**Background**

A small builder of wood panel handling machines needs an overhead gantry robot for squaring and edge banding cells. It takes furniture panels from a roller conveyor and lays them on a squaring table in line with it, where skewed rollers run them against a fence. Two people do this by hand today. About twelve cells are built a year, in the middle price range.

**Goals**

- Carry panels up to 80 kg, up to 3,000 mm long and 450 to 1,000 mm wide, faced or raw.
- Travel at least 5.5 m along the line, and pick up panels whose top lies 500 to 1,400 mm above the floor.
- Turn panels a quarter turn either way anywhere in the middle 3 m.
- Pick, carry 2.4 m with a quarter turn, put down and return within 10 s.
- Land panels within 3 mm at rest; the fence does the rest.
- Press both ends of a bowed 3 m panel onto the rollers with at least 200 N each.
- Not drop a panel at once if power or air fails.

**Constraints**

- Roller tops are 900 mm above the floor on both lines.
- At least 6.3 m clear between the feet; at most 10 m of floor length and 4.4 m of height, everything raised.
- Total mass up to 2.5 t.
- Supply: 400 V three-phase and air at 0.5 MPa. The cell provides the control cabinet and a fence that keeps people out.
- Wood dust, indoors, daily use.
- The shop's saw takes 6 m lengths. A portal mill long enough for the whole machine can be hired, but each set-up is dear.

The designer's answer:

## What the panel asks for

An 80 kg panel weighs 785 N. At 3,000 x 1,000 mm it has 80 x (3² + 1²) / 12 = 67 kg·m² about its middle, about 130 with the head. I estimate the carriage at 170 kg, the column at 190 and the head at 130, so 570 kg rides on the beam and 400 kg goes up and down.

Carrying 2.4 m in 2.1 s with a smooth start and stop peaks at 1.8 m/s and 2.7 m/s². With the rotors' share the X axis feels like about 720 kg, so it needs 1.9 kN at its peak.

## One beam, and how it is driven

Conveyor and table lie in one line and the fence squares the panel, so no cross axis is needed.

| Choice | Taken | Alternative | Why the alternative loses |
|---|---|---|---|
| Frame | one beam on two legs | two beams with a bridge | a second beam and a cross axis with no task |
| Beam | closed box 450 x 250 x 8 | IPE 450 | about 400 times softer in free torsion, with the load hung in front |
| X drive | toothed belt, fixed motor | rack, motor on the carriage | 7 m of rack to seat, and the motor and its cables travel |
| Z drive | rack and pinion | ball screw | a 32 mm screw of 20 mm lead would turn at 2,900 rpm over 1.5 m, above its whirling speed of about 1,800 |
| Suction bars | one fixed, one moving | both fixed | 660 mm apart they miss a 450 mm panel; 250 mm apart they leave 315 mm of a wide one hanging on each side |

The beam has I = 2.96 x 10⁸ mm⁴. With 5.6 kN at the middle of 8,080 mm it sags 5,600 x 8,080³ / (48 x 210,000 x 2.96 x 10⁸) = 1.0 mm. The column stands 349 mm in front of the beam's centre; the twist moves the lowest suction position by about 0.4 mm. A 12 mm wall would add some 320 kg and use up the mass allowance.

The saw takes 6 m, so the tube is a 6 m span with a stub butt welded to each end, 1,400 mm long on the left and 600 mm on the right. Both seams lie far from mid-span.

## Straight rails on a welded beam

An 8 mm wall is too thin to be milled straight and still hold the rail's screws. Flat bars, 20 mm thick, are welded on, and after stress relief both rail seats are milled in one set-up, leaving 14 mm under the rails where the beam is straight. Only the upper seat has a shoulder, 4 mm high, under the rail; the lower rail is set parallel to it. Four size 30 ball blocks carry the carriage.

The 100 mm belt runs along the beam's top and back through windows in its ribs. Two toothed clamps under the carriage's roof hold its ends, and an M12 screw draws them together to 5 kN. That exceeds the drive's 3.6 kN peak, so the slack run stays tight.

## A column that must not fall

The column is a 200 mm square tube with 5 mm walls, on two size 25 rails. Its 400 kg pull 3.9 kN, which is 3,900 x 0.0318 / 10 = 12.4 Nm at the motor. The 40 Nm brake holds three times that. There is no counterbalance: it would add mass to the carriage, and the price is a motor that works near its rating. For service, one of two plungers drops into a row of slots beside the rack; near the bottom of its travel the column is let down on its stop instead.

| Axis | Needs | Drive gives |
|---|---|---|
| X | 1.9 kN peak, 1.8 m/s | 3 kW, 12:1: 1.43 kN rated, 3.6 kN peak, 1.88 m/s |
| Z | 3.9 kN steady, about 7 kN at its peak by estimate | 5 kW, 10:1: 4.69 kN rated, 9.4 kN peak, 0.97 m/s |
| Turn | 130 x 3.0 = 390 Nm peak | 0.75 kW, 150:1: 320 Nm rated, 800 Nm peak, 90°/s |
| Bar spacing | empty bar only | 300 N, 100 mm/s |

The head hangs on a 295 mm slewing ring, open in the middle for hoses and cables. A 32-tooth pinion drives a 160-tooth ring gear.

## Turning without hitting a leg

A 3 m panel sweeps about 1.6 m. The head may turn freely within 1,700 mm of the middle. Beyond that, a zone switch stops the drives unless one of two more switches sees the head crosswise. From full speed the carriage needs 1.88² x 720 / (2 x 3,600) = 0.35 m to stop. A turning panel has 3.81 - 1.7 - 1.6 = 0.51 m to the leg, and less below 1 m height, where the leg flares. Whether switch and control react within the rest must be worked out before release; if not, the zone cams must be shorter.

## Holding board by its face

Each 2,600 mm bar has two vacuum zones with sixteen foam cells each. A cell holds 4,916 mm² x 0.04 MPa = 197 N, so one covered zone holds 3.1 kN, four times the heaviest panel. Check valves shut uncovered cells. Each bar floats 20 mm on two sprung rods, so it settles on uneven panels. An air cylinder at each end of the front bar presses the panel's ends down with 245 N.

The ejectors' valves are normally open, so suction goes on without power. When the air supply fails, a 50 l tank on the right leg runs the ejectors while the panel is set down; after that, non-return valves hold each zone for a time.

## Twelve a year: cut, weld, then machine once

| Pieces | Material | Process |
|---|---|---|
| Beam, column, head tubes | S355 | sawn tube, welded |
| Legs | S235 walls, S355 foot and cap | laser, brake, welded |
| Rail and rack strips | S235 | sawn bar, welded, then milled in place |
| Carriage plate and roof, flange | S355, 20 mm | laser, milled or ground |
| Belt clamps, stops, lugs | S235 | sawn, drilled, milled |
| Shafts; pinion | C45; 42CrMo4 | turned, ground; hobbed, hardened |
| Suction bars, cross members | 6063-T6 | sawn extrusion, tapped |
| Drive plates, guide blocks | 6061-T6 | laser or milled |
| Trays, covers, brackets | S235 | laser, brake |

The suction profile needs its own die. That buys a sealed chamber 2.6 m long without a weld. Guides, rack, belt, reducers, servos, slewing ring, chains and pneumatics are bought.

## Cables

The X motor stays on the frame, so its cables go straight up the right leg. The lines for the carriage and all that hangs on it run in a tray behind the beam and through an energy chain. A second chain beside the column takes the lines for the turning drive and the head, which enter the column through a window and run down inside it.

## Assembly and service

The legs stand loose until the beam is bolted on and dowelled; then they are levelled and anchored. The X rails, the belt and its drive go on next. Column and carriage are joined on the bench, where every screw is in reach, and go onto the beam as one. Then the belt is tensioned, and Z drive, flange, head, bars and chains follow. One distributor greases all eight X and Z blocks.

## Check against the brief

| Target | Verdict |
|---|---|
| 80 kg payload | met for beam, drives and grip on faced board by the sums above; the head's frame and raw board to be tested |
| Panel 450 to 1,000 mm wide | met; bars 250 to 660 mm apart |
| 5.5 m travel | met, 6.18 m between switches, but outside the middle 3.4 m only with the head crosswise |
| Panel top 500 to 1,400 mm | met, 402 to 1,558 mm |
| Quarter turn in the middle 3 m | met, in the middle 3.4 m |
| 10 s cycle | motions take 7 s, without pressing on the rollers; vacuum, pressing and release to be tested |
| Within 3 mm | to be tested; the belt gives about 1 mm per kN, and only friction acts at rest |
| 200 N at each end | met, 491 mm² x 0.5 MPa = 245 N less friction, with the right pusher's regulator open, if a 3 m panel is held centred: the right pad's middle lies only 9 mm inside its end |
| No drop at once | power: met by the valves; air: the tank runs the ejectors for about 6 s by estimate, to be tested with raw board |
| 6.3 m between feet | met, 7.08 m |
| 10 m long, 4.4 m high | met, 9.08 m and 3.94 m |
| 2.5 t | met by estimate, 2.1 to 2.3 t |
| Rollers at 900 mm | met, within the height range |
| 400 V, air at 0.5 MPa | met: 400 V motors, pushers reckoned at 0.5 MPa; the ejectors' 480 l/min is to be agreed with the buyer |
| Wood dust, daily use | to be tested; the guides have wipers, but belt and rack are open; the life of guides, belt and gears is to be worked out |
| Middle price | not costed; quotes for bought parts and the die are needed first |

I see these weak spots. Settings of the drives answer the first two, once the buyer confirms that the drives in the cell's cabinet allow them; a tank answers the third, and the last stays open:

- An X buffer takes 300 J, but the axis has about 1.3 kJ at full speed. So the drive's safe speed limit falls to 0.8 m/s over the last 300 mm, which leaves 230 J.
- At full speed the Z shock absorbers have almost no reserve: an estimated 610 J against 620 J. Of this, 195 J comes from the fall over the 50 mm stroke at the lower end, so the Z drive's safe speed limit is set to 0.7 m/s over the last 100 mm above the lower switch and checked before release, which leaves (610 - 195) x (0.7 / 0.97)² + 195 = 411 J.
- With no vacuum reservoir, raw board is held for less time than faced board once the ejectors stop. So a 50 l air tank with a non-return valve in its inlet sits ahead of the air service unit, whose shut-off valve still cuts the machine off from it. At 0.45 MPa the pressure switch has the control set the panel down; a whole carry of 2.4 m, from lift to put-down, takes 3.5 s. Down to 0.35 MPa the tank gives 50 x (0.45 - 0.35) / 0.1 = 50 l of free air, and four ejectors of 120 l/min use 8 l/s, so they run on for about 6 s. This is to be tested with a raw 80 kg board.
- The raised right pusher clears a held panel by only 4 mm, with the foam squeezed by a third. An end that bows up further meets the pad, so the cylinder must sit higher on its post.

design.py (build123d, millimetres) builds the pieces and their assembly, and ends with product, the parts list, where each made piece names the folder of its shop programs. Its other words: bodies: what moves as one, the first standing still; joins: how the copies of a body hold; joints: a tree, each at 0 in the pose drawn; stops: copies that meet at the end of a range; loops: pins that close a linkage; couples: gears, screws, belts and cables; springs: their two ends; cables: drawn only; order: each copy with the way it comes from, and how far; show: about six seconds of the product at work; stands: false if it is held, hung or bolted down; mounted: what a wall, door or bench holds; carries: the load of its use; yearly: how many are made in a year; spec: the ratings, loads, sizes and flows of such a product; drives: what moves each axis; tools: tool points with their payload; unit: two parts of one bought reducer or screw; tolerances: datums, sizes and fits that matter, by piece. Part 1 of 5:

FILE: design.py
"""Single-beam gantry robot for wood panels: carriage (X), column (Z), turning head (C) and two suction bars (spacing W)."""
import math

from build123d import *

# ---------------------------------------------------------------- sizes
GROUND = 0.5                                   # ground off a seating plate after welding
FACED = 5                                      # milled off the column's foot after welding
SEAT = 1                                       # the ball blocks' milled seats lie this far below their shoulder
PITCH = {4: 0.7, 5: 0.8, 6: 1, 8: 1.25, 10: 1.5, 12: 1.75, 14: 2, 16: 2, 20: 2.5}
CLEAR = {4: 4.5, 5: 5.5, 6: 6.6, 8: 9, 10: 11, 12: 13.5, 14: 16, 16: 17.5, 20: 24}
SUNK = {6: (11, 7), 8: (15, 9), 10: (18, 11)}  # counterbores: across, deep
PRESS, SLIP = 0.04, 0.03                       # interference of dowels and bushes; play of a dowel in its second piece

# Beam and legs
BEAM_L, BEAM_W, BEAM_H, BEAM_WALL, BEAM_Z = 8000, 250, 450, 8, 2315
SPAN = (-2600, 3400)                           # the saw takes 6 m; a stub is butt welded to each end, far from mid-span
BEAM_TOP, BEAM_UNDER = BEAM_Z + BEAM_H / 2, BEAM_Z - BEAM_H / 2
RIB_T, RIB_PLAY, RIB_COPE, END_RIB_X, RIB_WAY = 8, 10, 30, 3690, (174, 300, 25)
PLUG_D, PLUG_X, PLUG_Z = 20, 2290, 40
SIDE_FROM, SIDE_TO, SIDE_H, SIDE_T, NOTCH_W = 3660, 4270, 485, 12, 70  # the cheeks that carry a pulley at each end
SIDE_Y = BEAM_W / 2 + SIDE_T
END_W, END_H, END_T = 330, 425, 10
LEG_X, LEG_L, LEG_T, LEG_INSET = 4040, 450, 6, 4
KNEE_Z, NECK_Z, FOOT_FLARE, TOP_FLARE = 1000, 1720, 250, 120
LEVEL_D, LEVEL_T, FOOT_L, FOOT_W, FOOT_T = 70, 10, 1000, 500, 25
CAP_L, CAP_W, CAP_T, CAP_X = 600, 400, 20 - GROUND, 60
FOOT_TOP, LEG_TOP = LEVEL_T + FOOT_T, BEAM_UNDER - 2 * CAP_T
GUSSET_W, GUSSET_H, GUSSET_T, BOLT_PITCH = 58, 130, 10, 160
BADGE_X, BADGE_W, BADGE_H, BADGE_T, COVER_T = -3770, 120, 125, 1, 3

# Guides: rail width, height, hole pitch, screw, counterbore, its depth; block height, width, length, flange, holes across, along, screw
SIZE_30 = dict(w=28, h=26, pitch=80, m=8, sunk=(14, 12), H=42, W=90, L=98, flange=16, B=72, C=52, M=10)
SIZE_25 = dict(w=23, h=22, pitch=60, m=6, sunk=(11, 9), H=36, W=70, L=84, flange=14, B=57, C=45, M=8)
SIZE_15 = dict(w=15, h=15, pitch=60, m=4, sunk=(7.5, 5.3), H=24, W=47, L=62, flange=9, B=38, C=30, M=5)
X_LONG_RAIL, X_SHORT_RAIL, Z_RAIL_L, W_RAIL_L = 3840, 3200, 1860, 600
X_RAIL_L = X_LONG_RAIL + X_SHORT_RAIL
RAIL_GAUGE, Z_GAUGE, Z_RAIL_Z, W_RAIL_Y, W_BLOCK_PITCH, FITTING_L = 390, 120, 2565, 35, 110, 14
STRIP_W, Z_STRIP_W, STRIP_T = 40, 30, 20
STRIP_SEAT, STRIP_SHOULDER = 14, 4             # what the mill leaves of a bar under the rail, and above its seat beside it
X_STRIP_L = X_RAIL_L / 4                       # flat bars, welded on end to end; their seats are milled on the welded beam

# X drive: a toothed belt HTD 14M runs along the beam's top and back inside it
BELT_PITCH, BELT_W, BELT_T, BELT_TOOTH, TOOTH_R, CORD, BELT_Y = 14, 100, 4, 6, 4.6, 1.4, -30  # CORD: from the pulley's rim to the pitch line
PULLEY_TEETH, RUN_TEETH, GROOVE_PLAY = 34, 587, 0.2
PULLEY_X, PULLEY_R = RUN_TEETH * BELT_PITCH / 2, PULLEY_TEETH * BELT_PITCH / math.tau - CORD
PULLEY_W, RIM_D, RIM_T, PULLEY_HUB_D, PULLEY_HUB_L = BELT_W + 4, 160, 3, 82, 24
AXLE_D, AXLE_PLAY, AXLE_L = 50, 0.04, 390
AXLE_KEY_W, AXLE_KEY_H, AXLE_KEY_L, AXLE_KEY_SUNK, AXLE_KEYWAY = 14, 9, 80, 5.5, 28.8  # DIN 6885
UCF_210 = dict(square=143, bolts=111, flange=16, body=112, high=40, ring=62.5, balls=22, reach=54.6)
COUPLING_D, COUPLING_HUB_L, COUPLING_GAP, JAWS, SPIDER_T, SPIDER_BORE = 95, 51, 26, 4, 20, 46
STOOL_X, STOOL_T, GUARD_T = 97, 25, 2
GRIP_TEETH, GRIP_W, GRIP_T, GRIP_GROOVE, GRIP_ROOT, BELT_BLOCK_T, TAKE_UP = 8, 150, 15, 10, 4, 25, 30
TENSION_TAP, LET_OUT = 30, 5                                         # of its take-up, the sliding clamp has LET_OUT toward slack
GRIP_L, GRIP_X = GRIP_TEETH * BELT_PITCH, (-12 * BELT_PITCH, -2 * BELT_PITCH)  # the sliding and the fixed clamp

# Z rack: module 3, helical, 10 mm a tooth
MODULE, HELIX, PRESSURE, BACKLASH, TOOTH = 3, 19.528, 20, 0.15, 10
RACK_L, RACK_S, RACK_PITCH, RACK_HOLE_Y, RACK_SHOULDER = 1500, 29, 125, 17, 20
PINION_TEETH, FELT_TEETH, FELT_X = 20, 18, 140
PINION_R, FELT_R = PINION_TEETH * TOOTH / math.tau, FELT_TEETH * TOOTH / math.tau
Z_RACK_Y, Z_RACK_Z = -5, 2550

# Geared motors and what carries them
PLATE_T, CARRIER_TOP, PINION_WAY = 20, 56, 90   # the ground face that carries a drive lies CARRIER_TOP above the rack's seat
CARRIER_T = PLATE_T - GROUND
CARRIER_Z = CARRIER_TOP - CARRIER_T
DRIVE_PLATE_L, DRIVE_PLATE_W, ADJUST = 226, 150, 6
Z_PLATE_L, Z_PLATE_W, Z_PLATE_X = 310, 144, -40                      # its screws lie clear of the bevel housing
SPIGOT_D, REDUCER_PCD, SHAFT_D, SHAFT_L, C_SHAFT_L, SHOULDER = 100, 130, 32, 50, 37, 26
KEY_W, KEY_H, KEY_END, KEY_SUNK, KEYWAY = 10, 8, 2.5, 5, 19.3        # DIN 6885
WASHER_D, WASHER_T = 40, 8
X_RATIO, Z_RATIO, C_RATIO = 12, 10, 30
X_REDUCER_L, C_REDUCER_L, BEVEL_Z, BEVEL_RISE = 175, 175, 239, 265
X_REDUCER_Y = AXLE_L / 2 + 2 * COUPLING_HUB_L + COUPLING_GAP + SHOULDER
STOOL_L = X_REDUCER_Y - PLATE_T - SIDE_Y
SERVO_142 = dict(frame=142, flange=14, body=132, corner=17, length=200, cap=40, spigot=130, pcd=165, m=10, shaft=24, reach=50)
SERVO_155 = dict(SERVO_142, frame=155, body=150, corner=26)
SERVO_80 = dict(frame=80, flange=8, body=80, corner=14, length=135, cap=25, spigot=70, pcd=90, m=6, shaft=19, reach=35)

# Carriage: x and y count from the column's axis
CAR_LEFT, CAR_RIGHT, CAR_BOTTOM, ROOF_D = -400, 270, 2050, 255
ROOF_Z = BEAM_TOP + STRIP_SEAT + CARRIER_Z
ROOF_TOP = ROOF_Z + CARRIER_T
PULLEY_Z = ROOF_Z - BELT_BLOCK_T - BELT_T - PULLEY_R
COLUMN, COLUMN_WALL, COLUMN_TOP, COLUMN_CAP_T = 200, 5, 3582, 8
CAR_FRONT = COLUMN / 2 + STRIP_SEAT + SIZE_25["H"] - SEAT
CAR_BACK = CAR_FRONT + PLATE_T
AXIS_X, AXIS_Y = 80, -(BEAM_W / 2 + STRIP_SEAT + SIZE_30["H"] - SEAT + CAR_BACK)
X_BLOCK_X, X_SWITCH_X, X_SWITCH_Y, Z_SWITCH_Z, SWITCH_L, SWITCH_GAP = (-325, 195), (-385, 255), 390, 252, 55, 2
LANE_PLAY, Z_LANE_FROM = 1, 152                # the upper X blocks and the left Z blocks lie against a shoulder; the others find their place
X_LANES, Z_LANES = (-RAIL_GAUGE / 2, (RAIL_GAUGE - LANE_PLAY) / 2), ((LANE_PLAY - Z_GAUGE) / 2, Z_GAUGE / 2)
BRACE_OUT, BRACE_Y, BRACE_T, SLOT_L, SLOT_W, SLOT_PITCH = 36, 85, 5, 38, 14, 50
LOCK_Y, LOCK_W, LOCK_NOSE, LOCK_GAP, LOCK_TAP = 45, 120, 25, 5, 30
LOCK_X, LOCK_Z = -COLUMN / 2 - BRACE_OUT - LOCK_GAP, BEAM_Z + RAIL_GAUGE / 2
Z_PINION_Z = 2360
FACE_UP, FACE_DOWN, FACE_OUT, CHEEK_T, CHEEK_H, DRIVE_RIB_W, DRIVE_RIB_Z = 200, 165, 105, 12, 140, 100, 56
DRIVE_FOOT_W, DRIVE_FOOT_H, DRIVE_FOOT_OUT = 150, 200, 60
CHEEK_L = CAR_FRONT - Z_RACK_Y + CARRIER_Z - CARRIER_T

# End stops. Those of Z and C take their axis unbraked, with rated load, speed and rotor: Z 610 J with its fall, C 160 J.
# The X drive's safe speed limit falls to 0.8 m/s over the last 300 mm at each end, which leaves 230 J for a buffer.
# The Z drive's falls to 0.7 m/s over the last 100 mm above the lower switch, which leaves 411 J.
# The ball blocks stay on their rails through the buffers' strokes. The working travel ends at the switches, 25 mm (X) and 22 mm (Z) before the buffers.
BUFFER_X, X_BUFFER_D, X_BUFFER_L, STRIKER_D, STRIKER_T = 3530, 70, 60, 80, 20
BUFFER_OUT = -AXIS_Y - BEAM_W / 2 - CAR_BACK + PLATE_T / 2
ANGLE, ANGLE_T, ANGLE_L = 110, 10, 100
CAM_X, CAM_L, CAM_W, CAM_H = 3510, 200, 30, 20
FREE_X, ZONE_Z, ZONE_ARM_H = 1700, 2490, 140                         # within FREE_X of the middle the head may turn, and still stops short of a leg
ZONE_TIP = BEAM_W / 2 + CAM_H + SWITCH_GAP - AXIS_Y
Z_DAMPER, C_DAMPER = dict(m=33, length=200, stroke=50), dict(m=25, length=140, stroke=25)
DAMPER_HEAD, Z_DAMPER_TIP, BUFFER_BLOCK, BUFFER_BLOCK_Z = 8, 230, (80, 40, 45), 115
STOP_W, STOP_L, STOP_H, STOP_PAD_T = 40, 70, 30, 15
X_TOUCH = BUFFER_X - X_BUFFER_L - STRIKER_T
X_RANGE = [-X_TOUCH - CAR_LEFT - AXIS_X, X_TOUCH - CAR_RIGHT - AXIS_X]
Z_RANGE, C_RANGE, W_STROKE, FLOAT, PUSH = [-850, 350], [-90, 90], 410, 20, 100

# Energy chains and what carries them
X_CHAIN = dict(links=54, pitch=80, flex=31, fixed=1940, moving=1760, radius=200, high=54, wide=160, grams=210)  # free, it bends to a radius of 150
Z_CHAIN = dict(links=18, pitch=91, flex=31, fixed=270, moving=510, radius=265, high=84, wide=140, grams=320)
LINK_PIN, LINK_PLAY, BAND = 16, 0.1, 14
CHAIN_END, CHAIN_FOOT, FOOT_X, SPACER_L = 110, 4, 80, 70
LOOP_X, LOOP_Y, LOOP_Z = -1830, 270, 2563
U_X, U_Y, U_Z, SPACER_T = 190, -170, 2070, 12
TRAY_L, TRAY_W, TRAY_H, TRAY_T, TRAY_X = 1500, 184, 70, 2, 30
TRAY_Z = LOOP_Z - X_CHAIN["radius"] - X_CHAIN["high"] / 2 - TRAY_T
TRAY_PROPS, PROP_W, PROP_T, PROP_OUT, PROP_DOWN = (-450, 450), 60, 6, 245, 150
ARM_X, ARM_W, ARM_H, ARM_FROM, ARM_TO, TUBE_WALL = 130, 80, 120, 285, 733, 4
SHELF_LEFT, SHELF_W, SHELF_T, HOOD_X, HOOD_L, HOOD_H, HOOD_T = -115, 228, 6, -60, 104, 67, 2
LANE_Y = LOOP_Y - AXIS_Y
BRACKET, BRACKET_Z, BRACKET_LEFT, BRACKET_PLATE_Z, BRACKET_PLATE_H, BRACKET_T = 100, 2662, -75, 2688, 174, 8
BRACKET_Y = U_Y - Z_CHAIN["radius"] + Z_CHAIN["high"] / 2 + BRACKET / 2
BRACKET_RIGHT, BRACKET_ARM_L = U_X + Z_CHAIN["wide"] / 2, -BRACKET_Y - BRACKET / 2 - COLUMN / 2 - BRACKET_T
TIE_SLOT_X, TIE_SLOT_L, TIE_SLOT_W = 140, 100, 16
WINDOW_W, WINDOW_H, WINDOW_R, WINDOW_Z, LID_W, LID_H, LID_Z = 130, 220, 10, 2765, 172, 150, 2700
MAIN_BOX, MAIN_BOX_Z, AIR_UNIT_Z, FLAT_L, FLAT_T = (300, 300, 130), 1450, 1120, 340, 10
GREASE_BLOCK, SPLITTER, IO_BOX = (40, 70, 25), (140, 30, 25), (165, 60, 25)
TANK_D, TANK_L, TANK_Z, TANK_OUT, TANK_PORT_H = 300, 780, 500, 160, 25  # 50 l: runs the ejectors for about 6 s when the air supply fails
LUG_T, LUG_END = 2, (24, 0, 4.5)                                     # ring terminals of the earth wires
CAR_BOX, CAR_BOX_AT, BOX_WALL, BOX_LID = (130, 150, 140), (3, 340), 4, 8

# Flange and turning gear
FLANGE_TOP, FLANGE_T, FLANGE_R, NOSE_X, NOSE_Y, NOSE_R, HOSE_WAY = 1543, 20, 255, 105, -345, 70, 130
FLANGE_Z = FLANGE_TOP - FLANGE_T
COLUMN_FOOT = COLUMN + 20
NOSE_ANGLE = math.degrees(math.atan2(NOSE_Y, NOSE_X) + math.acos((FLANGE_R - NOSE_R) / math.hypot(NOSE_X, NOSE_Y)))
SKIRT_T, SKIRT_H, SKIRT_INSET = 5, 32, 1
SLEW_D, SLEW_BALLS, SLEW_BORE, SLEW_H, SLEW_STEP, SLEW_PILOT, OUTER_PCD, INNER_PCD = 295, 232, 160, 35, 5, 2, 270, 184
PILOT_D, PILOT_INSIDE = SLEW_D + 0.02, SLEW_BALLS - 8
WHEEL_TEETH, C_TEETH, WHEEL_T, WHEEL_BORE, WHEEL_PCD = 160, 32, 25, 410, 440
C_Y = -MODULE * (WHEEL_TEETH + C_TEETH) / 2
C_FACE, C_PINION_L, HUB_D, HUB_FILLET, C_RECESS_D, C_PINION_WAY = 26, 46, 50, 1, 42, 110
C_PLATE_L, C_PLATE_W, JACK_L, JACK = 190, 150, 40, 20
LUG_R, LUG_W, LUG_H, LUG_MITRE = 173, 40, 30, 28
STOP_R, C_DAMPER_TIP, DAMPER_BLOCK_H = 174, 63, 35
STOP_TURN = 99                                 # the lug stands square to a damper at half its stroke; it touches at 95 degrees
TURN_SWITCH_AT = ((162, 82), (187, 76))        # radius and angle; the lug covers them from 88 (crosswise) and 92 degrees (overtravel)

# Head
HEAD_TOP = FLANGE_Z + SLEW_PILOT - SLEW_H - SLEW_STEP
HEAD_L, HEAD_W, HEAD_R, HEAD_T = 640, 370, 235, 12 - GROUND
TUBE, TUBE_Y, TUBE_FLANGE_W, TUBE_FLANGE_T = 60, 165, 110, 10
TUBE_Z = HEAD_TOP - HEAD_T - TUBE / 2
CROSS_X, CROSS_W, CROSS_H, CROSS_FROM, CROSS_TO = 650, 40, 80, -320, 340
TUBE_L = 2 * (CROSS_X - TUBE_FLANGE_T) - CROSS_W
GUIDE_W, GUIDE_D, GUIDE_H, BLOCK_PLATE_T = 70, 50, 105, 12
GUIDE_Z = TUBE_Z - CROSS_H / 2 - SIZE_15["H"]
POCKET_D, POCKET_H, BUSH_D, BUSH_L, ROD_D, ROD_PLAY, COLLAR_D = 36, 40, 23, 25, 20, 0.06, 26
SPRING_D, SPRING_WIRE, SPRING_FREE, SPRING_COILS = 34, 3, 125, 11
FRONT_Y, REAR_Y, REAR_X = CROSS_FROM - BLOCK_PLATE_T - GUIDE_D / 2, 303, 700
SLIDE_L, SLIDE_T, W_DRIVE_X, SLIDER_L, W_SOCKET_Y = 1460, 10, -170, 76, 440
VALVE_X, VALVE_PLATE_L, VALVE_PLATE_W, HOSE_BLOCK_Y = -475, 240, 370, -35
IO_X, IO_Y, CLAMP_Y, CLAMP_Z, CLAMP_BORE_Y, CLIP_X, CLIP_Y = -512, 95, 220, 52, 11, 985, 40
BAR_L, BAR_W, BAR_H, BAR_TOP = 2600, 120, 50, 1295
BAR_ROOF, BAR_FLOOR, BAR_WALL, CHAMBER_W, PORT_D, BULKHEAD_D, GLUE = 8, 6, 4, 36, 16, 40, 0.2
CELLS, CELL_PITCH, CELL_L, CELL_W, FOAM_T = 16, 80, 56, 90, 15
BAR_CAP_T, SHOE_L, SHOE_W, SHOE_T, SHOE_WAIST, ROD_LIFT = 6, 90, 110, 20, 60, 1
GASKET_T, GASKET_GAP, GROOVE_D, GROOVE_W, GROOVE_H = 2, 1.6, 20, 3.3, 1.9  # gaskets are squeezed 20%, O-rings 24%
ROD_L = GUIDE_Z + GUIDE_H - BAR_TOP - ROD_LIFT
SPRING_L = GUIDE_Z + POCKET_H - BAR_TOP - SHOE_T
COLLAR_L = ROD_L - GUIDE_H + POCKET_H - FLOAT
EJECTOR_X, EJECTOR_L, EJECTOR_W, EJECTOR_H = 1215, 140, 70, 26
PUSHER_FROM, PUSHER_X, PUSHER_T, PUSHER_H, WEB_L, WEB_T = 1120, 1440, 6, 90, 260, 5
CYLINDER_D, CYLINDER_W, CYLINDER_H, CYLINDER_Z = 42, 94, 140, 5
POST_T, POST_H, POST_Y, POST_DROP, VALVE_Z, VALVE_WAY = 30, 145, -20, 5, 112, 48  # the right cylinder hangs on a post
SIDE_ARM_L, SIDE_ARM_H, ARM_SENSOR_Y, REGULATOR_Y, REGULATOR_L = 170, 20, 82, -5, 55
MAST_W, EYE_BRACKET_H, SHEET_T = 70, 75, 3
PANEL_T, LONG_PANEL, WIDE_PANEL = 25, (950, 350), (640, 550)

UP, DOWN, FRONT, BACK, LEFT, RIGHT = (0, 0, 1), (0, 0, -1), (0, -1, 0), (0, 1, 0), (-1, 0, 0), (1, 0, 0)
STANDING, HANGING = (Align.CENTER, Align.CENTER, Align.MIN), (Align.CENTER, Align.CENTER, Align.MAX)


# ---------------------------------------------------------------- places and hole patterns
def pm(a, mid=0):
    return (mid - a, mid + a)


def frame(origin, z, x=None):
    """A place with its own z and x directions."""
    return Location(Plane(origin, x_dir=x or (BACK if z[0] else RIGHT), z_dir=z))


def grid(xs, ys, zs, way=UP, x=None):
    """Places at every x, y and z given; each looks along way."""
    xs, ys, zs = [v if isinstance(v, (tuple, list)) else [v] for v in (xs, ys, zs)]
    return [frame((a, b, c), way, x) for a in xs for b in ys for c in zs]


def polar(r, angle):
    return (r * math.cos(math.radians(angle)), r * math.sin(math.radians(angle)))


def circle(pcd, count, z, way=UP):
    return [frame((*polar(pcd / 2, 360 * (k + 0.5) / count), z), way) for k in range(count)]


def row(length, pitch):
    count = round(length / pitch)
    return [pitch * (k - (count - 1) / 2) for k in range(count)]


def on(parents, places):
    """Each of places, on each of parents."""
    return [a * b for a in (parents if isinstance(parents, list) else [parents]) for b in (places if isinstance(places, list) else [places])]


def lift(places, by):
    return on(places, Pos(0, 0, by))


def rail_holes(size, length, z=0):
    return grid(row(length, size["pitch"]), 0, z)


def rack_holes(length=RACK_L):
    return grid(row(length, RACK_PITCH), RACK_HOLE_Y, 0)


def block_holes(size, above=0):
    return grid(pm(size["C"] / 2), pm(size["B"] / 2), size["H"] + above)


def chain_end(chain, end):
    return Pos(chain[end], 0, chain["radius"] * (1 if end == "moving" else -1))


def chain_holes(chain, end):
    return on(chain_end(chain, end) * Pos(FOOT_X, 0, -chain["high"] / 2), FOOT_HOLES)


def chain_pins(chain, travel=0):
    """x, z and the next link's heading at each pin, once the moving end has gone by travel: two runs and a half circle."""
    r, pitch, bend = chain["radius"], chain["pitch"], travel / 2
    for _ in range(8):
        count, gap = divmod(chain["fixed"] - bend, pitch)
        pins = [(chain["fixed"] - k * pitch, -r) for k in range(int(count) + 1)]
        far = math.hypot(gap, r)
        angle = math.acos((far ** 2 + r ** 2 - pitch ** 2) / (2 * far * r)) - math.atan(gap / r)
        while angle < math.pi:
            pins.append((bend - r * math.sin(angle), -r * math.cos(angle)))
            angle += 2 * math.asin(pitch / 2 / r)
        while len(pins) <= chain["links"]:
            pins.append((pins[-1][0] + math.sqrt(pitch ** 2 - (r - pins[-1][1]) ** 2), r))
        bend += (chain["moving"] + travel - pins[-1][0]) / 2
    return [(*a, math.degrees(math.atan2(b[1] - a[1], a[0] - b[0]))) for a, b in zip(pins, pins[1:])] + [(*pins[-1], 180)]


def chain_bends(chain, travel=0):
    headings = [0] + [heading for _, _, heading in chain_pins(chain, travel)]
    return [b - a for a, b in zip(headings, headings[1:])]


def lid_holes(box):
    return grid(pm(box[0] / 2 - 9), pm(box[1] / 2 - 9), box[2])


ANCHORS = grid(pm(440), pm(200), FOOT_T)
LEVELLERS = grid(pm(350), pm(200), FOOT_T)
CAP_BOLTS = grid(row(4 * BOLT_PITCH, BOLT_PITCH), pm(168), CAP_T)
CAP_DOWELS = [Pos(200 * s, 168 * s, CAP_T) for s in pm(1)]
ANGLES = [frame((BUFFER_X * s, -BEAM_W / 2, 0), FRONT, (s, 0, 0)) for s in pm(1)]
BUFFER_SEAT = frame((0, 0, BUFFER_OUT), LEFT)
CAMS, CAM_HOLES = grid(pm(CAM_X), AXIS_Y + X_SWITCH_Y, BEAM_H / 2), grid(pm(70), 0, 0)
ZONE_CAMS, ZONE_HOLES = grid(pm(FREE_X / 2, ARM_X), BEAM_W / 2, ZONE_Z - BEAM_Z, BACK), grid(row(2000, 400), 0, 0)
ZONE_ARM, ZONE_SWITCH = frame((ARM_X, 517, 0), DOWN, FRONT), frame((0, 0, ROOF_TOP - ZONE_Z), RIGHT)  # under the chain arm
RAIL_LINES = grid(0, -BEAM_W / 2, pm(RAIL_GAUGE / 2), FRONT)
BEARING_BOLTS = grid(pm(UCF_210["bolts"] / 2), pm(UCF_210["bolts"] / 2), 0)
RING_SCREWS = [Rot(0, 0, angle) * frame((AXLE_D / 2, 0, UCF_210["reach"] - 7), RIGHT) for angle in pm(60)]  # set screws are placed by their tips
PULLEY_SCREWS = [Rot(0, 0, angle) * frame((AXLE_D / 2, 0, (PULLEY_W + PULLEY_HUB_L) / 2 + RIM_T), RIGHT) for angle in pm(45)]
STOOL_TAPS, GUARD_SCREW_Z = grid(0, pm(45), STOOL_L), pm(55, STOOL_L / 2)
GRIP_SCREWS, BELT_BLOCK_TAPS = grid(row(120, 40), pm(BELT_W / 2 + 12), 0), grid(pm(25), pm(32), 0)
TENSION_SCREW = frame((GRIP_L / 2, 0, BELT_BLOCK_T / 2), RIGHT)
TRAYS = [TRAY_X + x for x in row(5 * TRAY_L, TRAY_L)]
PROPS = grid([x + dx for x in TRAYS for dx in TRAY_PROPS], BEAM_W / 2, TRAY_Z - BEAM_Z, UP, BACK)
PROP_HOLES, PROP_TAPS = grid(0, 0, (-60, -120), RIGHT), grid(pm(40, LOOP_Y - BEAM_W / 2), 0, 0)
FLAT_TAPS, FOOT_HOLES = grid(pm(120), 0, 0), grid(pm(15), pm(45), 0)
TANK_FLATS, TANK_PORTS = grid(pm(170), 0, 0, UP, BACK), grid(pm(80), TANK_L / 2, TANK_OUT, BACK)  # the flats stand upright, so that the screws lie beside the tank
TANK_HOLES = on(TANK_FLATS, FLAT_TAPS)
MAIN_BOX_HOLES, CAR_BOX_HOLES = on(grid(0, pm(110), 0), FLAT_TAPS), grid(pm(40), (-50, 35), 0)
MAIN_GLANDS = [frame((x, MAIN_BOX[1] / 2, (45, 85)[k % 2]), BACK) for k, x in enumerate(row(260, 26)[::-1])]
SIGNAL_SOCKETS = grid(-MAIN_BOX[0] / 2, (25, -15, 65, 105), 95, LEFT)
CAR_GLANDS = grid(pm(25), -CAR_BOX[1] / 2, 45, FRONT) + grid(25, -CAR_BOX[1] / 2, 95, FRONT) + grid(0, CAR_BOX[1] / 2, 45, BACK)
SOCKETS, SOCKET_HOLES = grid(pm(66), -MAIN_BOX[1] / 2, 65, FRONT), grid(pm(52), 0, 0)
MODULE_HOLES = grid(pm(45), 0, 0)
DRIVE_BOLTS = {"X": on(grid(pm(STOOL_X), 0, -STOOL_L), STOOL_TAPS), "Z": grid(pm(140, Z_PLATE_X), pm(59), 0), "C": grid(pm(78), pm(52), 0)}
JACKS = {axis: grid(xs, -width / 2 - JACK, 0) for axis, xs, width in (("Z", pm(135, Z_PLATE_X), Z_PLATE_W), ("C", pm(60), C_PLATE_W))}
HUB_SCREW, HUB_PLUG = grid(18, (6, 49), -26, BACK)
FELT = Pos(FELT_X, PINION_R - FELT_R, 0)
Z_RACK_X = -(COLUMN / 2 + RACK_SHOULDER + RACK_S - MODULE)
OILER, SWITCH_WAY = Pos(-345, 330, 0), Pos(-20, 200, 0)
ARM_BOLTS = grid(pm(20), (20, 80), 0)
ROOF_SCREW_X, ROOF_DOWEL_X = [(CAR_LEFT + CAR_RIGHT) / 2 + x for x in row(640, 80)], (CAR_LEFT + 15, CAR_RIGHT - 15)
# on the carriage plate; the X blocks' grease fittings look outward, the Z blocks' inward
X_BLOCKS = [at for x, out in zip(X_BLOCK_X, (LEFT, RIGHT)) for at in grid(x, pm(RAIL_GAUGE / 2), SEAT - SIZE_30["H"], UP, out)]
Z_BLOCKS = [at for y, inward in zip(pm(RAIL_GAUGE / 2), (BACK, FRONT)) for at in grid(pm(Z_GAUGE / 2), y, PLATE_T - SEAT + SIZE_25["H"], DOWN, inward)]
GREASE_WAYS = grid(pm(Z_GAUGE / 2), pm((RAIL_GAUGE - SIZE_25["L"]) / 2 - 10), 0)
DISTRIBUTOR, DISTRIBUTOR_HOLES = frame((CAR_LEFT + 25, 100, 0), DOWN), grid(0, pm(28), 0)
BUFFER_BLOCKS, BUFFER_TAPS = on([Pos(), Rot(0, 0, 180)], Pos(0, BUFFER_BLOCK_Z)), grid(pm(29), pm(10), 0, DOWN)
DRIVE_FOOT, DRIVE_FOOT_TAPS, DRIVE_FOOT_DOWELS = Pos(Z_RACK_X - PINION_R - DRIVE_FOOT_OUT, Z_PINION_Z - BEAM_Z), grid(pm(55), pm(85), 0, DOWN), grid(0, pm(85), 0)
LOCK_SCREWS, PLUNGERS = grid(LOCK_X - PLATE_T / 2, pm(LOCK_TAP, LOCK_Z - BEAM_Z), SEAT, DOWN), grid(0, pm(0.75 * SLOT_PITCH), PLATE_T)
STRIKERS, STRIKER_HOLES = [frame((x, 0, PLATE_T / 2), out) for x, out in ((CAR_LEFT, LEFT), (CAR_RIGHT, RIGHT))], grid(pm(25), 0, 0)
X_SWITCHES, Z_SWITCHES = grid(X_SWITCH_X, X_SWITCH_Y, 0), grid(0, pm(Z_SWITCH_Z), PLATE_T)
TOOLING_HOLES = grid((CAR_LEFT + 25, CAR_RIGHT - 25), -95, 0)
BEAM_EARTH, COLUMN_EARTH = frame((3600, BEAM_W / 2, -100), BACK, DOWN), frame((COLUMN_WALL - COLUMN / 2, -15, 1200), RIGHT, UP)
ROOF_EARTHS = [frame((U_X, 330, 0), UP, BACK), frame((U_X, 290, 0), UP, FRONT)]
HOOD_HOLES, STOP_HOLES, JACK_HOLES = grid(pm(97), 0, 0), grid(pm(18), 0, 0), grid(pm(13), 0, 0)
JACK_SCREW = frame((0, -JACK / 2, JACK / 2), FRONT)
BRACKET_PLATE, BRACKET_BOLTS = frame((0, -COLUMN / 2, BRACKET_PLATE_Z - FLANGE_TOP), FRONT), grid(pm(75), pm(65), 0)
WINDOW_LID, WINDOW_HOLES, ELBOW = frame((COLUMN / 2, 0, LID_Z - FLANGE_TOP), RIGHT), grid(pm(77), pm(60), 0), Pos(25, -5, 0)
COLUMN_GLANDS = grid((25, 65, -55), -COLUMN / 2, 85, FRONT)
TIE_HOLES = [Pos(-10, 0, BRACKET / 2), frame((20, -BRACKET / 2, 20), FRONT)]
TURN_STOPS = [Rot(0, 0, side * (STOP_TURN + LUG_MITRE)) * frame((-STOP_R, 0, 0), DOWN, (0, side, 0)) for side in pm(1)]
TURN_SWITCHES = [Pos(*polar(r, side * angle), FLANGE_T) for side in pm(1) for r, angle in TURN_SWITCH_AT]
SPLITTER_AT, SPLITTER_HOLES, SPLITTER_PORTS = frame((-190, 0, FLANGE_T), UP, BACK), grid(pm(62), 0, 0), grid(row(112, 28), 0, SPLITTER[2])
RING_NIPPLES, GEAR_NIPPLE = grid(pm(OUTER_PCD / 2), 0, FLANGE_T), Pos(*polar(MODULE * WHEEL_TEETH / 2, -60), FLANGE_T)
LUG, LUG_SCREWS, LUG_DOWELS = frame((-LUG_R, 0, 0), UP, BACK), grid(pm(20), 2, 0), grid(0, pm(10), 0)
WHEEL_BOLTS, WHEEL_DOWELS, RING_DOWELS = circle(WHEEL_PCD, 8, 0), grid(pm(WHEEL_PCD / 2), 0, 0), grid(pm(INNER_PCD / 2), 0, 0)
OUTER_BOLTS, INNER_BOLTS = circle(OUTER_PCD, 8, 0, DOWN), circle(INNER_PCD, 8, 0, DOWN)
TUBE_FLANGE_HOLES = grid(pm(43), pm(CROSS_H / 4), 0)
VALVE_PLATE_X, W_EAR_X, VALVE_HOLES = pm(100), pm(38), grid(pm(85), pm(40), 0, DOWN)
DUCT_HOLES, HOSE_BLOCK_HOLES = grid(pm(92), 0, 0), grid(pm(32), 0, 0)
IO_MODULES, IO_HOLES = grid(IO_X - VALVE_X, pm(IO_Y), 0), grid(pm(74), 0, 0)
CLIPS = {"front": grid(CLIP_X, CLIP_Y, 0), "rear": grid(pm(CLIP_X), CLIP_Y, 0)}
GUIDE_CROSS, GUIDE_TAPS = grid(pm(27), -GUIDE_D / 2, (35, 85), FRONT), grid(pm(27), 0, 0, DOWN)
TOUCH, SLIDER_HOLES = Pos(28, 0, GUIDE_H), grid(pm(12), pm(15), 0, DOWN)
CORE_BORES = grid(0, CROSS_FROM, pm(CROSS_H / 4), FRONT)
SHOE_HOLES, EJECTOR_HOLES = grid(pm(32), pm(47), 0), grid(pm(58), pm(28), 0)
SHOE_PIN, RETURN_PORT = frame((0, SHOE_WAIST / 2, SHOE_T / 2), FRONT), frame((CYLINDER_D / 2, -CYLINDER_W / 2, 16), FRONT)
IO_SOCKETS = grid(row(150, 25), pm(15), IO_BOX[2])  # eight ports, bus in and out, power in and out
ENDS = [Rot(0, 0, 180), Rot(0, 0, 0)]
CELL_X = row(CELLS * CELL_PITCH, CELL_PITCH)
VALVE_PORTS = on(ENDS, grid([BAR_L / 4 + x for x in CELL_X], 0, -BAR_H, DOWN))
BAR_ENDS, BAR_CAP_HOLES = on(ENDS, frame((BAR_L / 2, 0, -BAR_H / 2), RIGHT)), grid(pm(CHAMBER_W / 2 + 6) + pm(BAR_W / 2 - 8), 0, 0)
PUSHER_HOLES = grid((1140, 1280), pm(47), 0)
CYLINDER_HOLES, MAST_HOLES = grid(0, pm(17), (35, 70), RIGHT), grid(-30, pm(20), 0)
POST_SEAT, POST_TAPS = Pos(POST_T, POST_Y, CYLINDER_Z - POST_DROP), grid(POST_T / 2, pm(51), 0)
ARM_SEATS = grid(0, (REGULATOR_Y, ARM_SENSOR_Y), SIDE_ARM_H / 2, LEFT, FRONT)
EYE_HOLES, EYE_BRACKET, EYE_SEAT = grid(pm(17), 0, 0), frame((0, -77, 0), UP, FRONT), frame((0, 0, EYE_BRACKET_H - 30), RIGHT)


def leg_wall(side):
    """Mid-line of the leg's inner (1) or outer (-1) wall; its square ends just touch foot and cap."""
    x = LEG_L / 2 - LEG_INSET - LEG_T / 2
    foot = LEG_T / 2 * math.sin(math.atan2(FOOT_FLARE, KNEE_Z - FOOT_TOP))
    top = LEG_T / 2 * math.sin(math.atan2(TOP_FLARE, LEG_TOP - NECK_Z))
    upper = [(x, NECK_Z), (x + TOP_FLARE, LEG_TOP - top)] if side > 0 else [(-x, LEG_TOP)]
    return [(side * (x + FOOT_FLARE), FOOT_TOP + foot), (side * x, KNEE_Z), *upper]


def upright(foot, high, t):
    """Mid-line of an angle whose outer corner is the origin."""
    return [(-foot, t / 2), (-t / 2, t / 2), (-t / 2, high)]


# Folded pieces: mid-line in x and z, thickness, inside radius, width along y
TRAY_HALF, HOOD_HALF = (TRAY_W - TRAY_T) / 2, X_CHAIN["wide"] / 2 + 4
INNER_WALL = (leg_wall(1), LEG_T, 10, BEAM_W - 2 * LEG_T)
OUTER_WALL = (leg_wall(-1), LEG_T, 10, BEAM_W - 2 * LEG_T)
TRAY = ([(-TRAY_HALF, TRAY_H), (-TRAY_HALF, TRAY_T / 2), (TRAY_HALF, TRAY_T / 2), (TRAY_HALF, TRAY_H)], TRAY_T, 2, TRAY_L)
PROP = ([(PROP_T / 2, -PROP_DOWN), (PROP_T / 2, -PROP_T / 2), (PROP_OUT, -PROP_T / 2)], PROP_T, 8, PROP_W)
HOOD = ([(-HOOD_HALF - 23, HOOD_T / 2), (-HOOD_HALF, HOOD_T / 2), (-HOOD_HALF, HOOD_H), (HOOD_HALF, HOOD_H), (HOOD_HALF, HOOD_T / 2), (HOOD_HALF + 23, HOOD_T / 2)], HOOD_T, 2, HOOD_L)
PUSHER_BRACKET = (upright(PUSHER_X - PUSHER_FROM, PUSHER_H, PUSHER_T), PUSHER_T, 8, BAR_W)
EYE_ANGLE = (upright(42, EYE_BRACKET_H, SHEET_T), SHEET_T, 4, MAST_W)
ZONE_ANGLE = (upright(42, ZONE_ARM_H, SHEET_T), SHEET_T, 4, MAST_W)
BRACE = (upright(BRACE_Y - Z_RACK_Y - STRIP_SEAT, BRACE_OUT, BRACE_T), BRACE_T, 6, RACK_L)


# ---------------------------------------------------------------- features
def drill(places, d, depth):
    with Locations(places):
        Cylinder(d / 2, depth, align=HANGING, mode=Mode.SUBTRACT)


def pierce(places, d, t):
    """Holes through a plate that stands t high on places."""
    drill(lift(places, t), d, t)


def counterbore(places, m, t):
    pierce(places, CLEAR[m], t)
    drill(lift(places, t), *SUNK[m])


def countersink(places, m, t):
    """For an ISO 10642 head at places, through a plate t thick."""
    drill(places, CLEAR[m], t)
    with Locations(places):
        Cone(m / 2, 1.12 * m, 0.62 * m, align=HANGING, mode=Mode.SUBTRACT)


def tap_drill(m):
    return round(m - PITCH[m] + 0.01, 1)


def tap_blind(places, m, depth):
    drill(places, tap_drill(m), depth + 3 * PITCH[m])
    drill(places, m, depth)


def ream_blind(places, d, depth):
    core = round(d - 0.2, 1)
    drill(places, core, depth + 0.5)
    with Locations(lift(places, -depth - 0.5)):
        Cone(0.25, core / 2, 0.3 * (core - 0.5), align=HANGING, mode=Mode.SUBTRACT)
    drill(places, d, depth)


def boss(places, d, high):
    with Locations(places):
        Cylinder(d / 2, high, align=STANDING)


def slab(xs, ys, zs, mode=Mode.ADD):
    with Locations((xs[0], ys[0], zs[0])):
        Box(xs[1] - xs[0], ys[1] - ys[0], zs[1] - zs[0], align=Align.MIN, mode=mode)


def plate(length, width, t, radius, at=(0, 0, 0)):
    with BuildSketch(Plane(at)) as outline:
        RectangleRounded(length, width, radius)
    extrude(outline.sketch, t)


def turned(steps, mode=Mode.ADD, at=Pos()):
    """A round body from (diameter, from z, to z)."""
    for d, low, high in steps:
        with Locations(at * Pos(0, 0, low)):
            Cylinder(d / 2, high - low, align=STANDING, mode=mode)


def lead_in(part, d, zs, size):
    """Chamfers the round edges of diameter d at the heights zs."""
    edges = [e for e in part.edges().filter_by(GeomType.CIRCLE) if abs(2 * e.radius - d) < 0.001 and any(abs(e.arc_center.Z - z) < 0.001 for z in zs)]
    chamfer(edges, size)


def hollow_section(plane, w, h, wall, length):
    """EN 10219 tube."""
    with BuildSketch(plane) as section:
        RectangleRounded(w, h, 2 * wall)
        RectangleRounded(w - 2 * wall, h - 2 * wall, wall, mode=Mode.SUBTRACT)
    extrude(section.sketch, length)


def folded(line, t, radius, width):
    """Sheet folded along a mid-line."""
    points = [Vector(p) for p in line]
    ways = [(b - a).normalized() for a, b in zip(points, points[1:])]
    normals = [Vector(-w.Y, w.X) for w in ways]
    mitres = [normals[0], *((a + b) / (1 + a.dot(b)) for a, b in zip(normals, normals[1:])), normals[-1]]
    left, right = [[p + m * (side * t / 2) for p, m in zip(points, mitres)] for side in (1, -1)]
    with BuildSketch(Plane.XZ) as section:
        Polygon(*right, *left[::-1], align=None)
        for k in range(1, len(points) - 1):
            inner, outer = (left, right) if ways[k - 1].cross(ways[k]).Z > 0 else (right, left)
            fillet(section.vertices().sort_by_distance(inner[k])[0], radius)
            fillet(section.vertices().sort_by_distance(outer[k])[0], radius + t)
    extrude(section.sketch, width / 2, both=True)


def gear_face(teeth, helix=0):
    """Involute outline with a tooth on +x."""
    r = MODULE * teeth / 2 / math.cos(math.radians(helix))
    alpha = math.atan(math.tan(math.radians(PRESSURE)) / math.cos(math.radians(helix)))
    base, tip, root = r * math.cos(alpha), r + MODULE, r - 1.25 * MODULE
    radii = [max(base, root) + (tip - max(base, root)) * (k / 4) ** 1.5 for k in range(5)]
    involute = lambda a: math.tan(a) - a
    half = [math.degrees((math.pi / teeth - BACKLASH / r) / 2 + involute(alpha) - involute(math.acos(base / q))) for q in radii]
    edges = []
    for k in range(teeth):
        mid, step = 360 * k / teeth, 360 / teeth
        rise, fall = [polar(q, mid - h) for q, h in zip(radii, half)], [polar(q, mid + h) for q, h in zip(radii, half)][::-1]
        edges += [Edge.make_spline([Vector(p) for p in flank]) for flank in (rise, fall)]
        edges.append(Edge.make_three_point_arc(rise[-1], polar(tip, mid), fall[0]))
        edges.append(Edge.make_three_point_arc(polar(root, mid + half[0]), polar(root, mid + step / 2), polar(root, mid + step - half[0])))
        if base > root:
            edges += [Edge.make_line(polar(root, mid + s * half[0]), polar(base, mid + s * half[0])) for s in pm(1)]
    return Face(Wire(edges))


# ---------------------------------------------------------------- legs
def make_levelling_pad():
    with BuildPart() as p:
        Cylinder(LEVEL_D / 2, LEVEL_T, align=STANDING)
    return p.part


def make_foot_plate():
    with BuildPart() as p:
        with BuildSketch():
            RectangleRounded(FOOT_L, FOOT_W, 30)
            RectangleRounded(800, 170, 40, mode=Mode.SUBTRACT)
        extrude(amount=FOOT_T)
        drill(ANCHORS, CLEAR[20], FOOT_T)
        drill(LEVELLERS, 20, FOOT_T)
    return p.part


def make_leg_face():
    half = LEG_L / 2
    with BuildPart() as p:
        with BuildSketch():
            Polygon((-half - FOOT_FLARE, FOOT_TOP), (half + FOOT_FLARE, FOOT_TOP), (half, KNEE_Z), (half, NECK_Z),
                    (half + TOP_FLARE, LEG_TOP), (-half, LEG_TOP), (-half, KNEE_Z), align=None)
        extrude(amount=LEG_T)
    return p.part


def make_leg_inner_wall():
    with BuildPart() as p:
        folded(*INNER_WALL)
    return p.part


def make_leg_outer_wall():
    with BuildPart() as p:
        folded(*OUTER_WALL)
    return p.part


def make_leg_cap():
    with BuildPart() as p:
        with BuildSketch():
            RectangleRounded(CAP_L, CAP_W, 15)
            RectangleRounded(440, 160, 40, mode=Mode.SUBTRACT)
        extrude(amount=CAP_T)
        drill(CAP_BOLTS, 16, CAP_T)
        drill(CAP_DOWELS, 12 - PRESS, CAP_T)
    return p.part


def make_box_flat():
    with BuildPart() as p:
        Box(FLAT_L, STRIP_W, FLAT_T, align=HANGING)
        drill(FLAT_TAPS, 6, FLAT_T)
    return p.part


# ---------------------------------------------------------------- beam
def beam_tube(start, end, ribs):
    own = lambda places: [at for at in places if start < at.position.X < end]
    with BuildPart() as p:
        hollow_section(Plane.YZ.offset(start), BEAM_W, BEAM_H, BEAM_WALL, end - start)
        drill(grid(ribs, -BEAM_W / 2, PLUG_Z, FRONT) + grid(ribs, pm(60), -BEAM_H / 2, DOWN), PLUG_D, BEAM_WALL)
        drill(own(on(PROPS, PROP_HOLES)), 8, BEAM_WALL)
        drill(own(on(CAMS, CAM_HOLES) + on(ZONE_CAMS, ZONE_HOLES)), 6, BEAM_WALL)
        if start > 0:
            drill(BEAM_EARTH, 5, BEAM_WALL)
    return p.part


def make_beam_span():
    return beam_tube(*SPAN, (-PLUG_X, 0, PLUG_X))


def make_beam_left():
    return beam_tube(-BEAM_L / 2, SPAN[0], -END_RIB_X)


def make_beam_right():
    return beam_tube(SPAN[1], BEAM_L / 2, END_RIB_X)


def make_beam_rib():
    """Passes any tube's bore and seam. A pole holds it to the front and bottom walls for its three plug welds."""
    with BuildPart() as p:
        with BuildSketch() as outline:
            Rectangle(BEAM_W - 2 * BEAM_WALL - RIB_PLAY, BEAM_H - 2 * BEAM_WALL - RIB_PLAY)
            chamfer(outline.vertices(), RIB_COPE)
            RectangleRounded(*RIB_WAY, mode=Mode.SUBTRACT)  # the belt returns through it
        extrude(amount=RIB_T)
    return p.part


def make_beam_cheek():
    """x counts from the beam's middle, y from its underside. The pulley drops in with its shaft through the notch."""
    axle = Pos(PULLEY_X, PULLEY_Z - BEAM_UNDER)
    with BuildPart() as p:
        with BuildSketch() as outline:
            with Locations((SIDE_FROM, 0)):
                Rectangle(SIDE_TO - SIDE_FROM, SIDE_H, align=Align.MIN)
            with Locations(axle * Pos(0, SIDE_H / 2)):
                SlotCenterToCenter(SIDE_H, NOTCH_W, rotation=90, mode=Mode.SUBTRACT)
            fillet(outline.vertices().group_by(Axis.Y)[-1], 10)
        extrude(amount=SIDE_T)
        pierce(on(axle, BEARING_BOLTS), 14, SIDE_T)  # for a flanged bearing UCF 210
    return p.part


def make_stool_wall():  # a pair on the right rear cheek carries the X drive
    with BuildPart() as p:
        Box(STOOL_T, DRIVE_PLATE_W, STOOL_L, align=STANDING)
        tap_blind(STOOL_TAPS, 10, 20)
        tap_blind(on(ENDS, grid(0, DRIVE_PLATE_W / 2, GUARD_SCREW_Z, BACK)), 5, 12)
    return p.part


def make_coupling_guard():
    with BuildPart() as p:
        plate(2 * STOOL_X + STOOL_T, STOOL_L - 24, GUARD_T, 6, (0, STOOL_L / 2, 0))
        pierce(grid(pm(STOOL_X), GUARD_SCREW_Z, 0), CLEAR[5], GUARD_T)
    return p.part


def make_beam_end_plate():
    with BuildPart() as p:
        plate(END_W, END_H, END_T, 10)
    return p.part


def make_beam_pad():
    with BuildPart() as p:
        with BuildSketch():
            RectangleRounded(CAP_L, CAP_W, 15)
            RectangleRounded(440, 160, 40, mode=Mode.SUBTRACT)
        extrude(amount=CAP_T)
        drill(CAP_BOLTS, CLEAR[16], CAP_T)
        drill(CAP_DOWELS, 12 - PRESS, CAP_T)  # reamed together with the cap, once the beam is bolted on
    return p.part


def make_pad_gusset():
    with BuildPart() as p:
        with BuildSketch():
            Polygon((15, 0), (GUSSET_W, 0), (GUSSET_W, 15), (12, GUSSET_H), (0, GUSSET_H), (0, 15), align=None)  # the corner clears the pad's weld
        extrude(amount=GUSSET_T)
    return p.part


def rail_strip(size, length, width):
    """The seat lies at z = 0, the rail's shoulder on its -y side."""
    with BuildPart() as p:
        slab(pm(length / 2), pm(width / 2), (-STRIP_SEAT, STRIP_SHOULDER))
        slab(pm(length / 2), (-size["w"] / 2, width / 2), (0, STRIP_SHOULDER), Mode.SUBTRACT)
        drill(rail_holes(size, length), size["m"], STRIP_SEAT)
    return p.part


def make_x_rail_strip():
    return rail_strip(SIZE_30, X_STRIP_L, STRIP_W)


def make_lower_rail_strip():
    """Has no shoulder: the lower rail is set parallel to the upper one."""
    with BuildPart() as p:
        Box(X_STRIP_L, STRIP_W, STRIP_SEAT, align=HANGING)
        drill(rail_holes(SIZE_30, X_STRIP_L), SIZE_30["m"], STRIP_SEAT)
    return p.part


def make_z_rail_strip():
    return rail_strip(SIZE_25, Z_RAIL_L, Z_STRIP_W)

def make_z_rack_strip():
    back, top = RACK_S - MODULE, STRIP_T - STRIP_SEAT
    with BuildPart() as p:
        slab(pm(RACK_L / 2), pm(RACK_SHOULDER, back), (-STRIP_SEAT, top))
        slab(pm(RACK_L / 2), (0, back), (0, top), Mode.SUBTRACT)
        drill(rack_holes(), 8, STRIP_SEAT)
    return p.part


def make_buffer_bracket():
    with BuildPart() as p:
        with BuildSketch(Plane.XZ):
            Polygon((0, 0), (ANGLE, 0), (ANGLE, ANGLE_T), (ANGLE_T, ANGLE_T), (ANGLE_T, ANGLE), (0, ANGLE), align=None)
        extrude(amount=ANGLE_L / 2, both=True)
        drill(BUFFER_SEAT, 12, ANGLE_T)
    return p.part


def make_buffer_rib():
    side = ANGLE - ANGLE_T - 5
    with BuildPart() as p:
        with BuildSketch():
            Polygon((12, 0), (side, 0), (side, 10), (10, side), (0, side), (0, 12), align=None)
        extrude(amount=RIB_T)
    return p.part


def switch_cam(length, screws):
    with BuildPart() as p:
        Box(length, CAM_W, CAM_H, align=STANDING)
        counterbore(screws, 6, CAM_H)
    return p.part


def make_limit_cam():
    return switch_cam(CAM_L, CAM_HOLES)


def make_zone_cam():
    return switch_cam(FREE_X, ZONE_HOLES)


def make_badge():
    with BuildPart() as p:
        plate(BADGE_W, BADGE_H, BADGE_T, 6)
    return p.part


def make_tray():
    with BuildPart() as p:
        folded(*TRAY)
        pierce(on(grid(BEAM_W / 2 - LOOP_Y, [-x for x in TRAY_PROPS], 0), PROP_TAPS), CLEAR[6], TRAY_T)
        drill(on(Rot(0, 0, -90) * Pos(LOOP_X - TRAYS[2], 0, LOOP_Z - TRAY_Z), chain_holes(X_CHAIN, "fixed")), CLEAR[6], TRAY_T)
    return p.part


def make_tray_bracket():
    with BuildPart() as p:
        folded(*PROP)
        pierce(PROP_HOLES, CLEAR[8], PROP_T)
        drill(PROP_TAPS, 6, PROP_T)
    return p.part


# ---------------------------------------------------------------- belt drive
def key_shape(floor, z, length, width, high, mode=Mode.ADD):
    """A parallel key, or its seat, on the +x side of a shaft along z."""
    with BuildSketch(Plane.YZ.offset(floor)) as outline:
        with Locations((0, z)):
            SlotOverall(length, width, rotation=90)
    extrude(outline.sketch, high, mode=mode)


def axle_key(mode=Mode.ADD):
    key_shape(AXLE_D / 2 - AXLE_KEY_SUNK, BELT_Y, AXLE_KEY_L, AXLE_KEY_W, AXLE_KEY_H, mode)


def make_return_shaft():
    with BuildPart() as p:
        Cylinder((AXLE_D - AXLE_PLAY) / 2, AXLE_L)
        lead_in(p, AXLE_D - AXLE_PLAY, pm(AXLE_L / 2), 1)
        axle_key(Mode.SUBTRACT)
    return p.part


def make_drive_shaft():
    end = AXLE_L / 2 + SHAFT_L
    with BuildPart() as p:
        add(make_return_shaft())
        turned([(SHAFT_D - SLIP, AXLE_L / 2, end)])
        fillet(p.edges().filter_by(GeomType.CIRCLE).filter_by_position(Axis.Z, AXLE_L / 2 - 0.1, end - 1).sort_by(SortBy.RADIUS)[0], HUB_FILLET)
        lead_in(p, SHAFT_D - SLIP, [end], 1)
        key_shape(SHAFT_D / 2 - KEY_SUNK, end - SHAFT_L / 2, SHAFT_L - 2 * KEY_END, KEY_W, KEY_H, Mode.SUBTRACT)
        tap_blind(Pos(0, 0, end), 10, 21)
    return p.part


def make_belt_grip():  # its grooves take eight teeth of the HTD 14M belt's end
    with BuildPart() as p:
        Box(GRIP_L, GRIP_W, GRIP_T, align=HANGING)
        with BuildSketch():
            with GridLocations(BELT_PITCH, 0, GRIP_TEETH, 1):
                SlotCenterToCenter(BELT_W + 1, GRIP_GROOVE, rotation=90)
        extrude(amount=-BELT_TOOTH - GROOVE_PLAY, mode=Mode.SUBTRACT)
        fillet(p.faces().filter_by(Axis.Z).group_by(Axis.Z)[1].edges(), GRIP_ROOT)
        drill(GRIP_SCREWS, 8, GRIP_T)
    return p.part


def belt_block(tapped):
    """Lies on the belt's back and is screwed under the carriage's roof; one long screw draws the two blocks together."""
    with BuildPart() as p:
        Box(GRIP_L, GRIP_W, BELT_BLOCK_T, align=STANDING)
        counterbore(GRIP_SCREWS, 8, BELT_BLOCK_T)
        pierce(BELT_BLOCK_TAPS, 10, BELT_BLOCK_T)
        drill(lift(TENSION_SCREW, -TENSION_TAP if tapped else 0), CLEAR[12], GRIP_L)
        if tapped:
            drill(TENSION_SCREW, 12, TENSION_TAP)
    return p.part


def make_belt_anchor():
    return belt_block(tapped=False)


def make_belt_tensioner():
    return belt_block(tapped=True)


# ---------------------------------------------------------------- carriage
def make_carriage_plate():
    """Nothing is welded to it. y counts from the beam's middle height; z = 0 is the back."""
    top = ROOF_Z - BEAM_Z
    with BuildPart() as p:
        slab((CAR_LEFT, CAR_RIGHT), (CAR_BOTTOM - BEAM_Z, top), (0, PLATE_T))
        for y in X_LANES:
            slab((CAR_LEFT, CAR_RIGHT), pm((SIZE_30["W"] + LANE_PLAY) / 2, y), (0, SEAT), Mode.SUBTRACT)
        with BuildSketch(Plane.XY.offset(PLATE_T)):
            with Locations(grid(Z_LANES, pm(top), 0)):
                RectangleRounded(SIZE_25["W"] + LANE_PLAY, 2 * (top - Z_LANE_FROM), 11)
        extrude(amount=-SEAT, mode=Mode.SUBTRACT)
        pierce(on(X_BLOCKS, block_holes(SIZE_30, -SEAT)), CLEAR[10], PLATE_T)
        pierce(on(Z_BLOCKS, block_holes(SIZE_25, -SEAT)) + GREASE_WAYS, CLEAR[8], PLATE_T)
        drill(on(BUFFER_BLOCKS, BUFFER_TAPS) + on(DRIVE_FOOT, DRIVE_FOOT_TAPS) + LOCK_SCREWS, CLEAR[10], PLATE_T)
        pierce(on(DRIVE_FOOT, DRIVE_FOOT_DOWELS), 8 + SLIP, PLATE_T)
        drill(Z_SWITCHES, 12, PLATE_T)
        drill(on(DISTRIBUTOR, DISTRIBUTOR_HOLES) + on(frame((U_X, U_Z + Z_CHAIN["fixed"] + FOOT_X - BEAM_Z, 0), DOWN, BACK), FOOT_HOLES), 6, PLATE_T)
        pierce(TOOLING_HOLES, CLEAR[6], PLATE_T)
        tap_blind(grid(ROOF_SCREW_X, top, PLATE_T / 2, BACK) + on(STRIKERS, STRIKER_HOLES), 8, 18)
        ream_blind(grid(ROOF_DOWEL_X, top, PLATE_T / 2, BACK), 8 - PRESS, 18)
    return p.part


def make_carriage_roof():
    with BuildPart() as p:
        slab((CAR_LEFT, CAR_RIGHT), (CAR_FRONT, CAR_FRONT + ROOF_D), (0, CARRIER_T))
        fillet(p.edges().filter_by(Axis.Z).group_by(Axis.Y)[-1], 10)
        sliding, fixed = [on(Pos(x - AXIS_X, BELT_Y - AXIS_Y), BELT_BLOCK_TAPS) for x in GRIP_X]
        with BuildSketch():
            with Locations(on(sliding, Pos(TAKE_UP / 2 - LET_OUT, 0))):
                SlotCenterToCenter(TAKE_UP, CLEAR[10])
        extrude(amount=CARRIER_T, mode=Mode.SUBTRACT)
        pierce(fixed, CLEAR[10], CARRIER_T)
        pierce(ROOF_EARTHS, 5, CARRIER_T)
        pierce(X_SWITCHES, 12, CARRIER_T)
        pierce(OILER, 10, CARRIER_T)
        pierce(SWITCH_WAY, 14, CARRIER_T)
        pierce(on(Pos(CAR_BOX_AT), CAR_BOX_HOLES), 6, CARRIER_T)
        pierce(on(Pos(ARM_X, ARM_FROM), ARM_BOLTS), CLEAR[6], CARRIER_T)
        counterbore(grid(ROOF_SCREW_X, CAR_FRONT + PLATE_T / 2, 0), 8, CARRIER_T)
        pierce(grid(ROOF_DOWEL_X, CAR_FRONT + PLATE_T / 2, 0), 8 - PRESS, CARRIER_T)  # reamed together with the plate, once it is screwed on
    return p.part


def make_drive_face():
    with BuildPart() as p:
        slab((-FACE_UP, FACE_DOWN), (-FACE_OUT, Z_PLATE_W / 2), (0, CARRIER_T))
        fillet(p.edges().filter_by(Axis.Z), 10)
        pierce(Pos(), PINION_WAY, CARRIER_T)
        pierce([*DRIVE_BOLTS["Z"], FELT], 10, CARRIER_T)
        pierce(on(JACKS["Z"], JACK_HOLES), 5, CARRIER_T)
    return p.part


def make_drive_foot():  # foot and face are ground parallel on the welded bracket
    with BuildPart() as p:
        plate(DRIVE_FOOT_W, DRIVE_FOOT_H, CARRIER_T, 10)
        drill(DRIVE_FOOT_TAPS, 10, CARRIER_T)
        pierce(DRIVE_FOOT_DOWELS, 8 - PRESS, CARRIER_T)
    return p.part


def make_drive_cheek():
    with BuildPart() as p:
        Box(CHEEK_L, CHEEK_H, CHEEK_T, align=STANDING)
        pierce(Pos(40 - CHEEK_L / 2, 0), 40, CHEEK_T)  # the mesh is checked through this hole
    return p.part


def make_drive_rib():
    with BuildPart() as p:
        Box(DRIVE_RIB_W, CHEEK_L, CHEEK_T, align=STANDING)
    return p.part


def make_lock_lug():
    """Service lock: its two plungers stand half a pitch out of step, so one of them finds a slot of the rack brace wherever the column stopped."""
    with BuildPart() as p:
        slab((-LOCK_NOSE, CAR_FRONT - LOCK_Y), pm(LOCK_W / 2), (0, PLATE_T))
        drill(PLUNGERS, 20, PLATE_T)
        tap_blind(grid(CAR_FRONT - LOCK_Y, pm(LOCK_TAP), PLATE_T / 2, RIGHT), 10, 20)
    return p.part


def make_striker():
    with BuildPart() as p:
        Cylinder(STRIKER_D / 2, STRIKER_T, align=STANDING)
        countersink(lift(STRIKER_HOLES, STRIKER_T), 8, STRIKER_T)
    return p.part


def make_buffer_block():
    with BuildPart() as p:
        Box(*BUFFER_BLOCK, align=STANDING)
        drill(frame((0, BUFFER_BLOCK[1] / 2, BUFFER_BLOCK[2] / 2), BACK), Z_DAMPER["m"], BUFFER_BLOCK[1])
        tap_blind(BUFFER_TAPS, 10, 20)
    return p.part
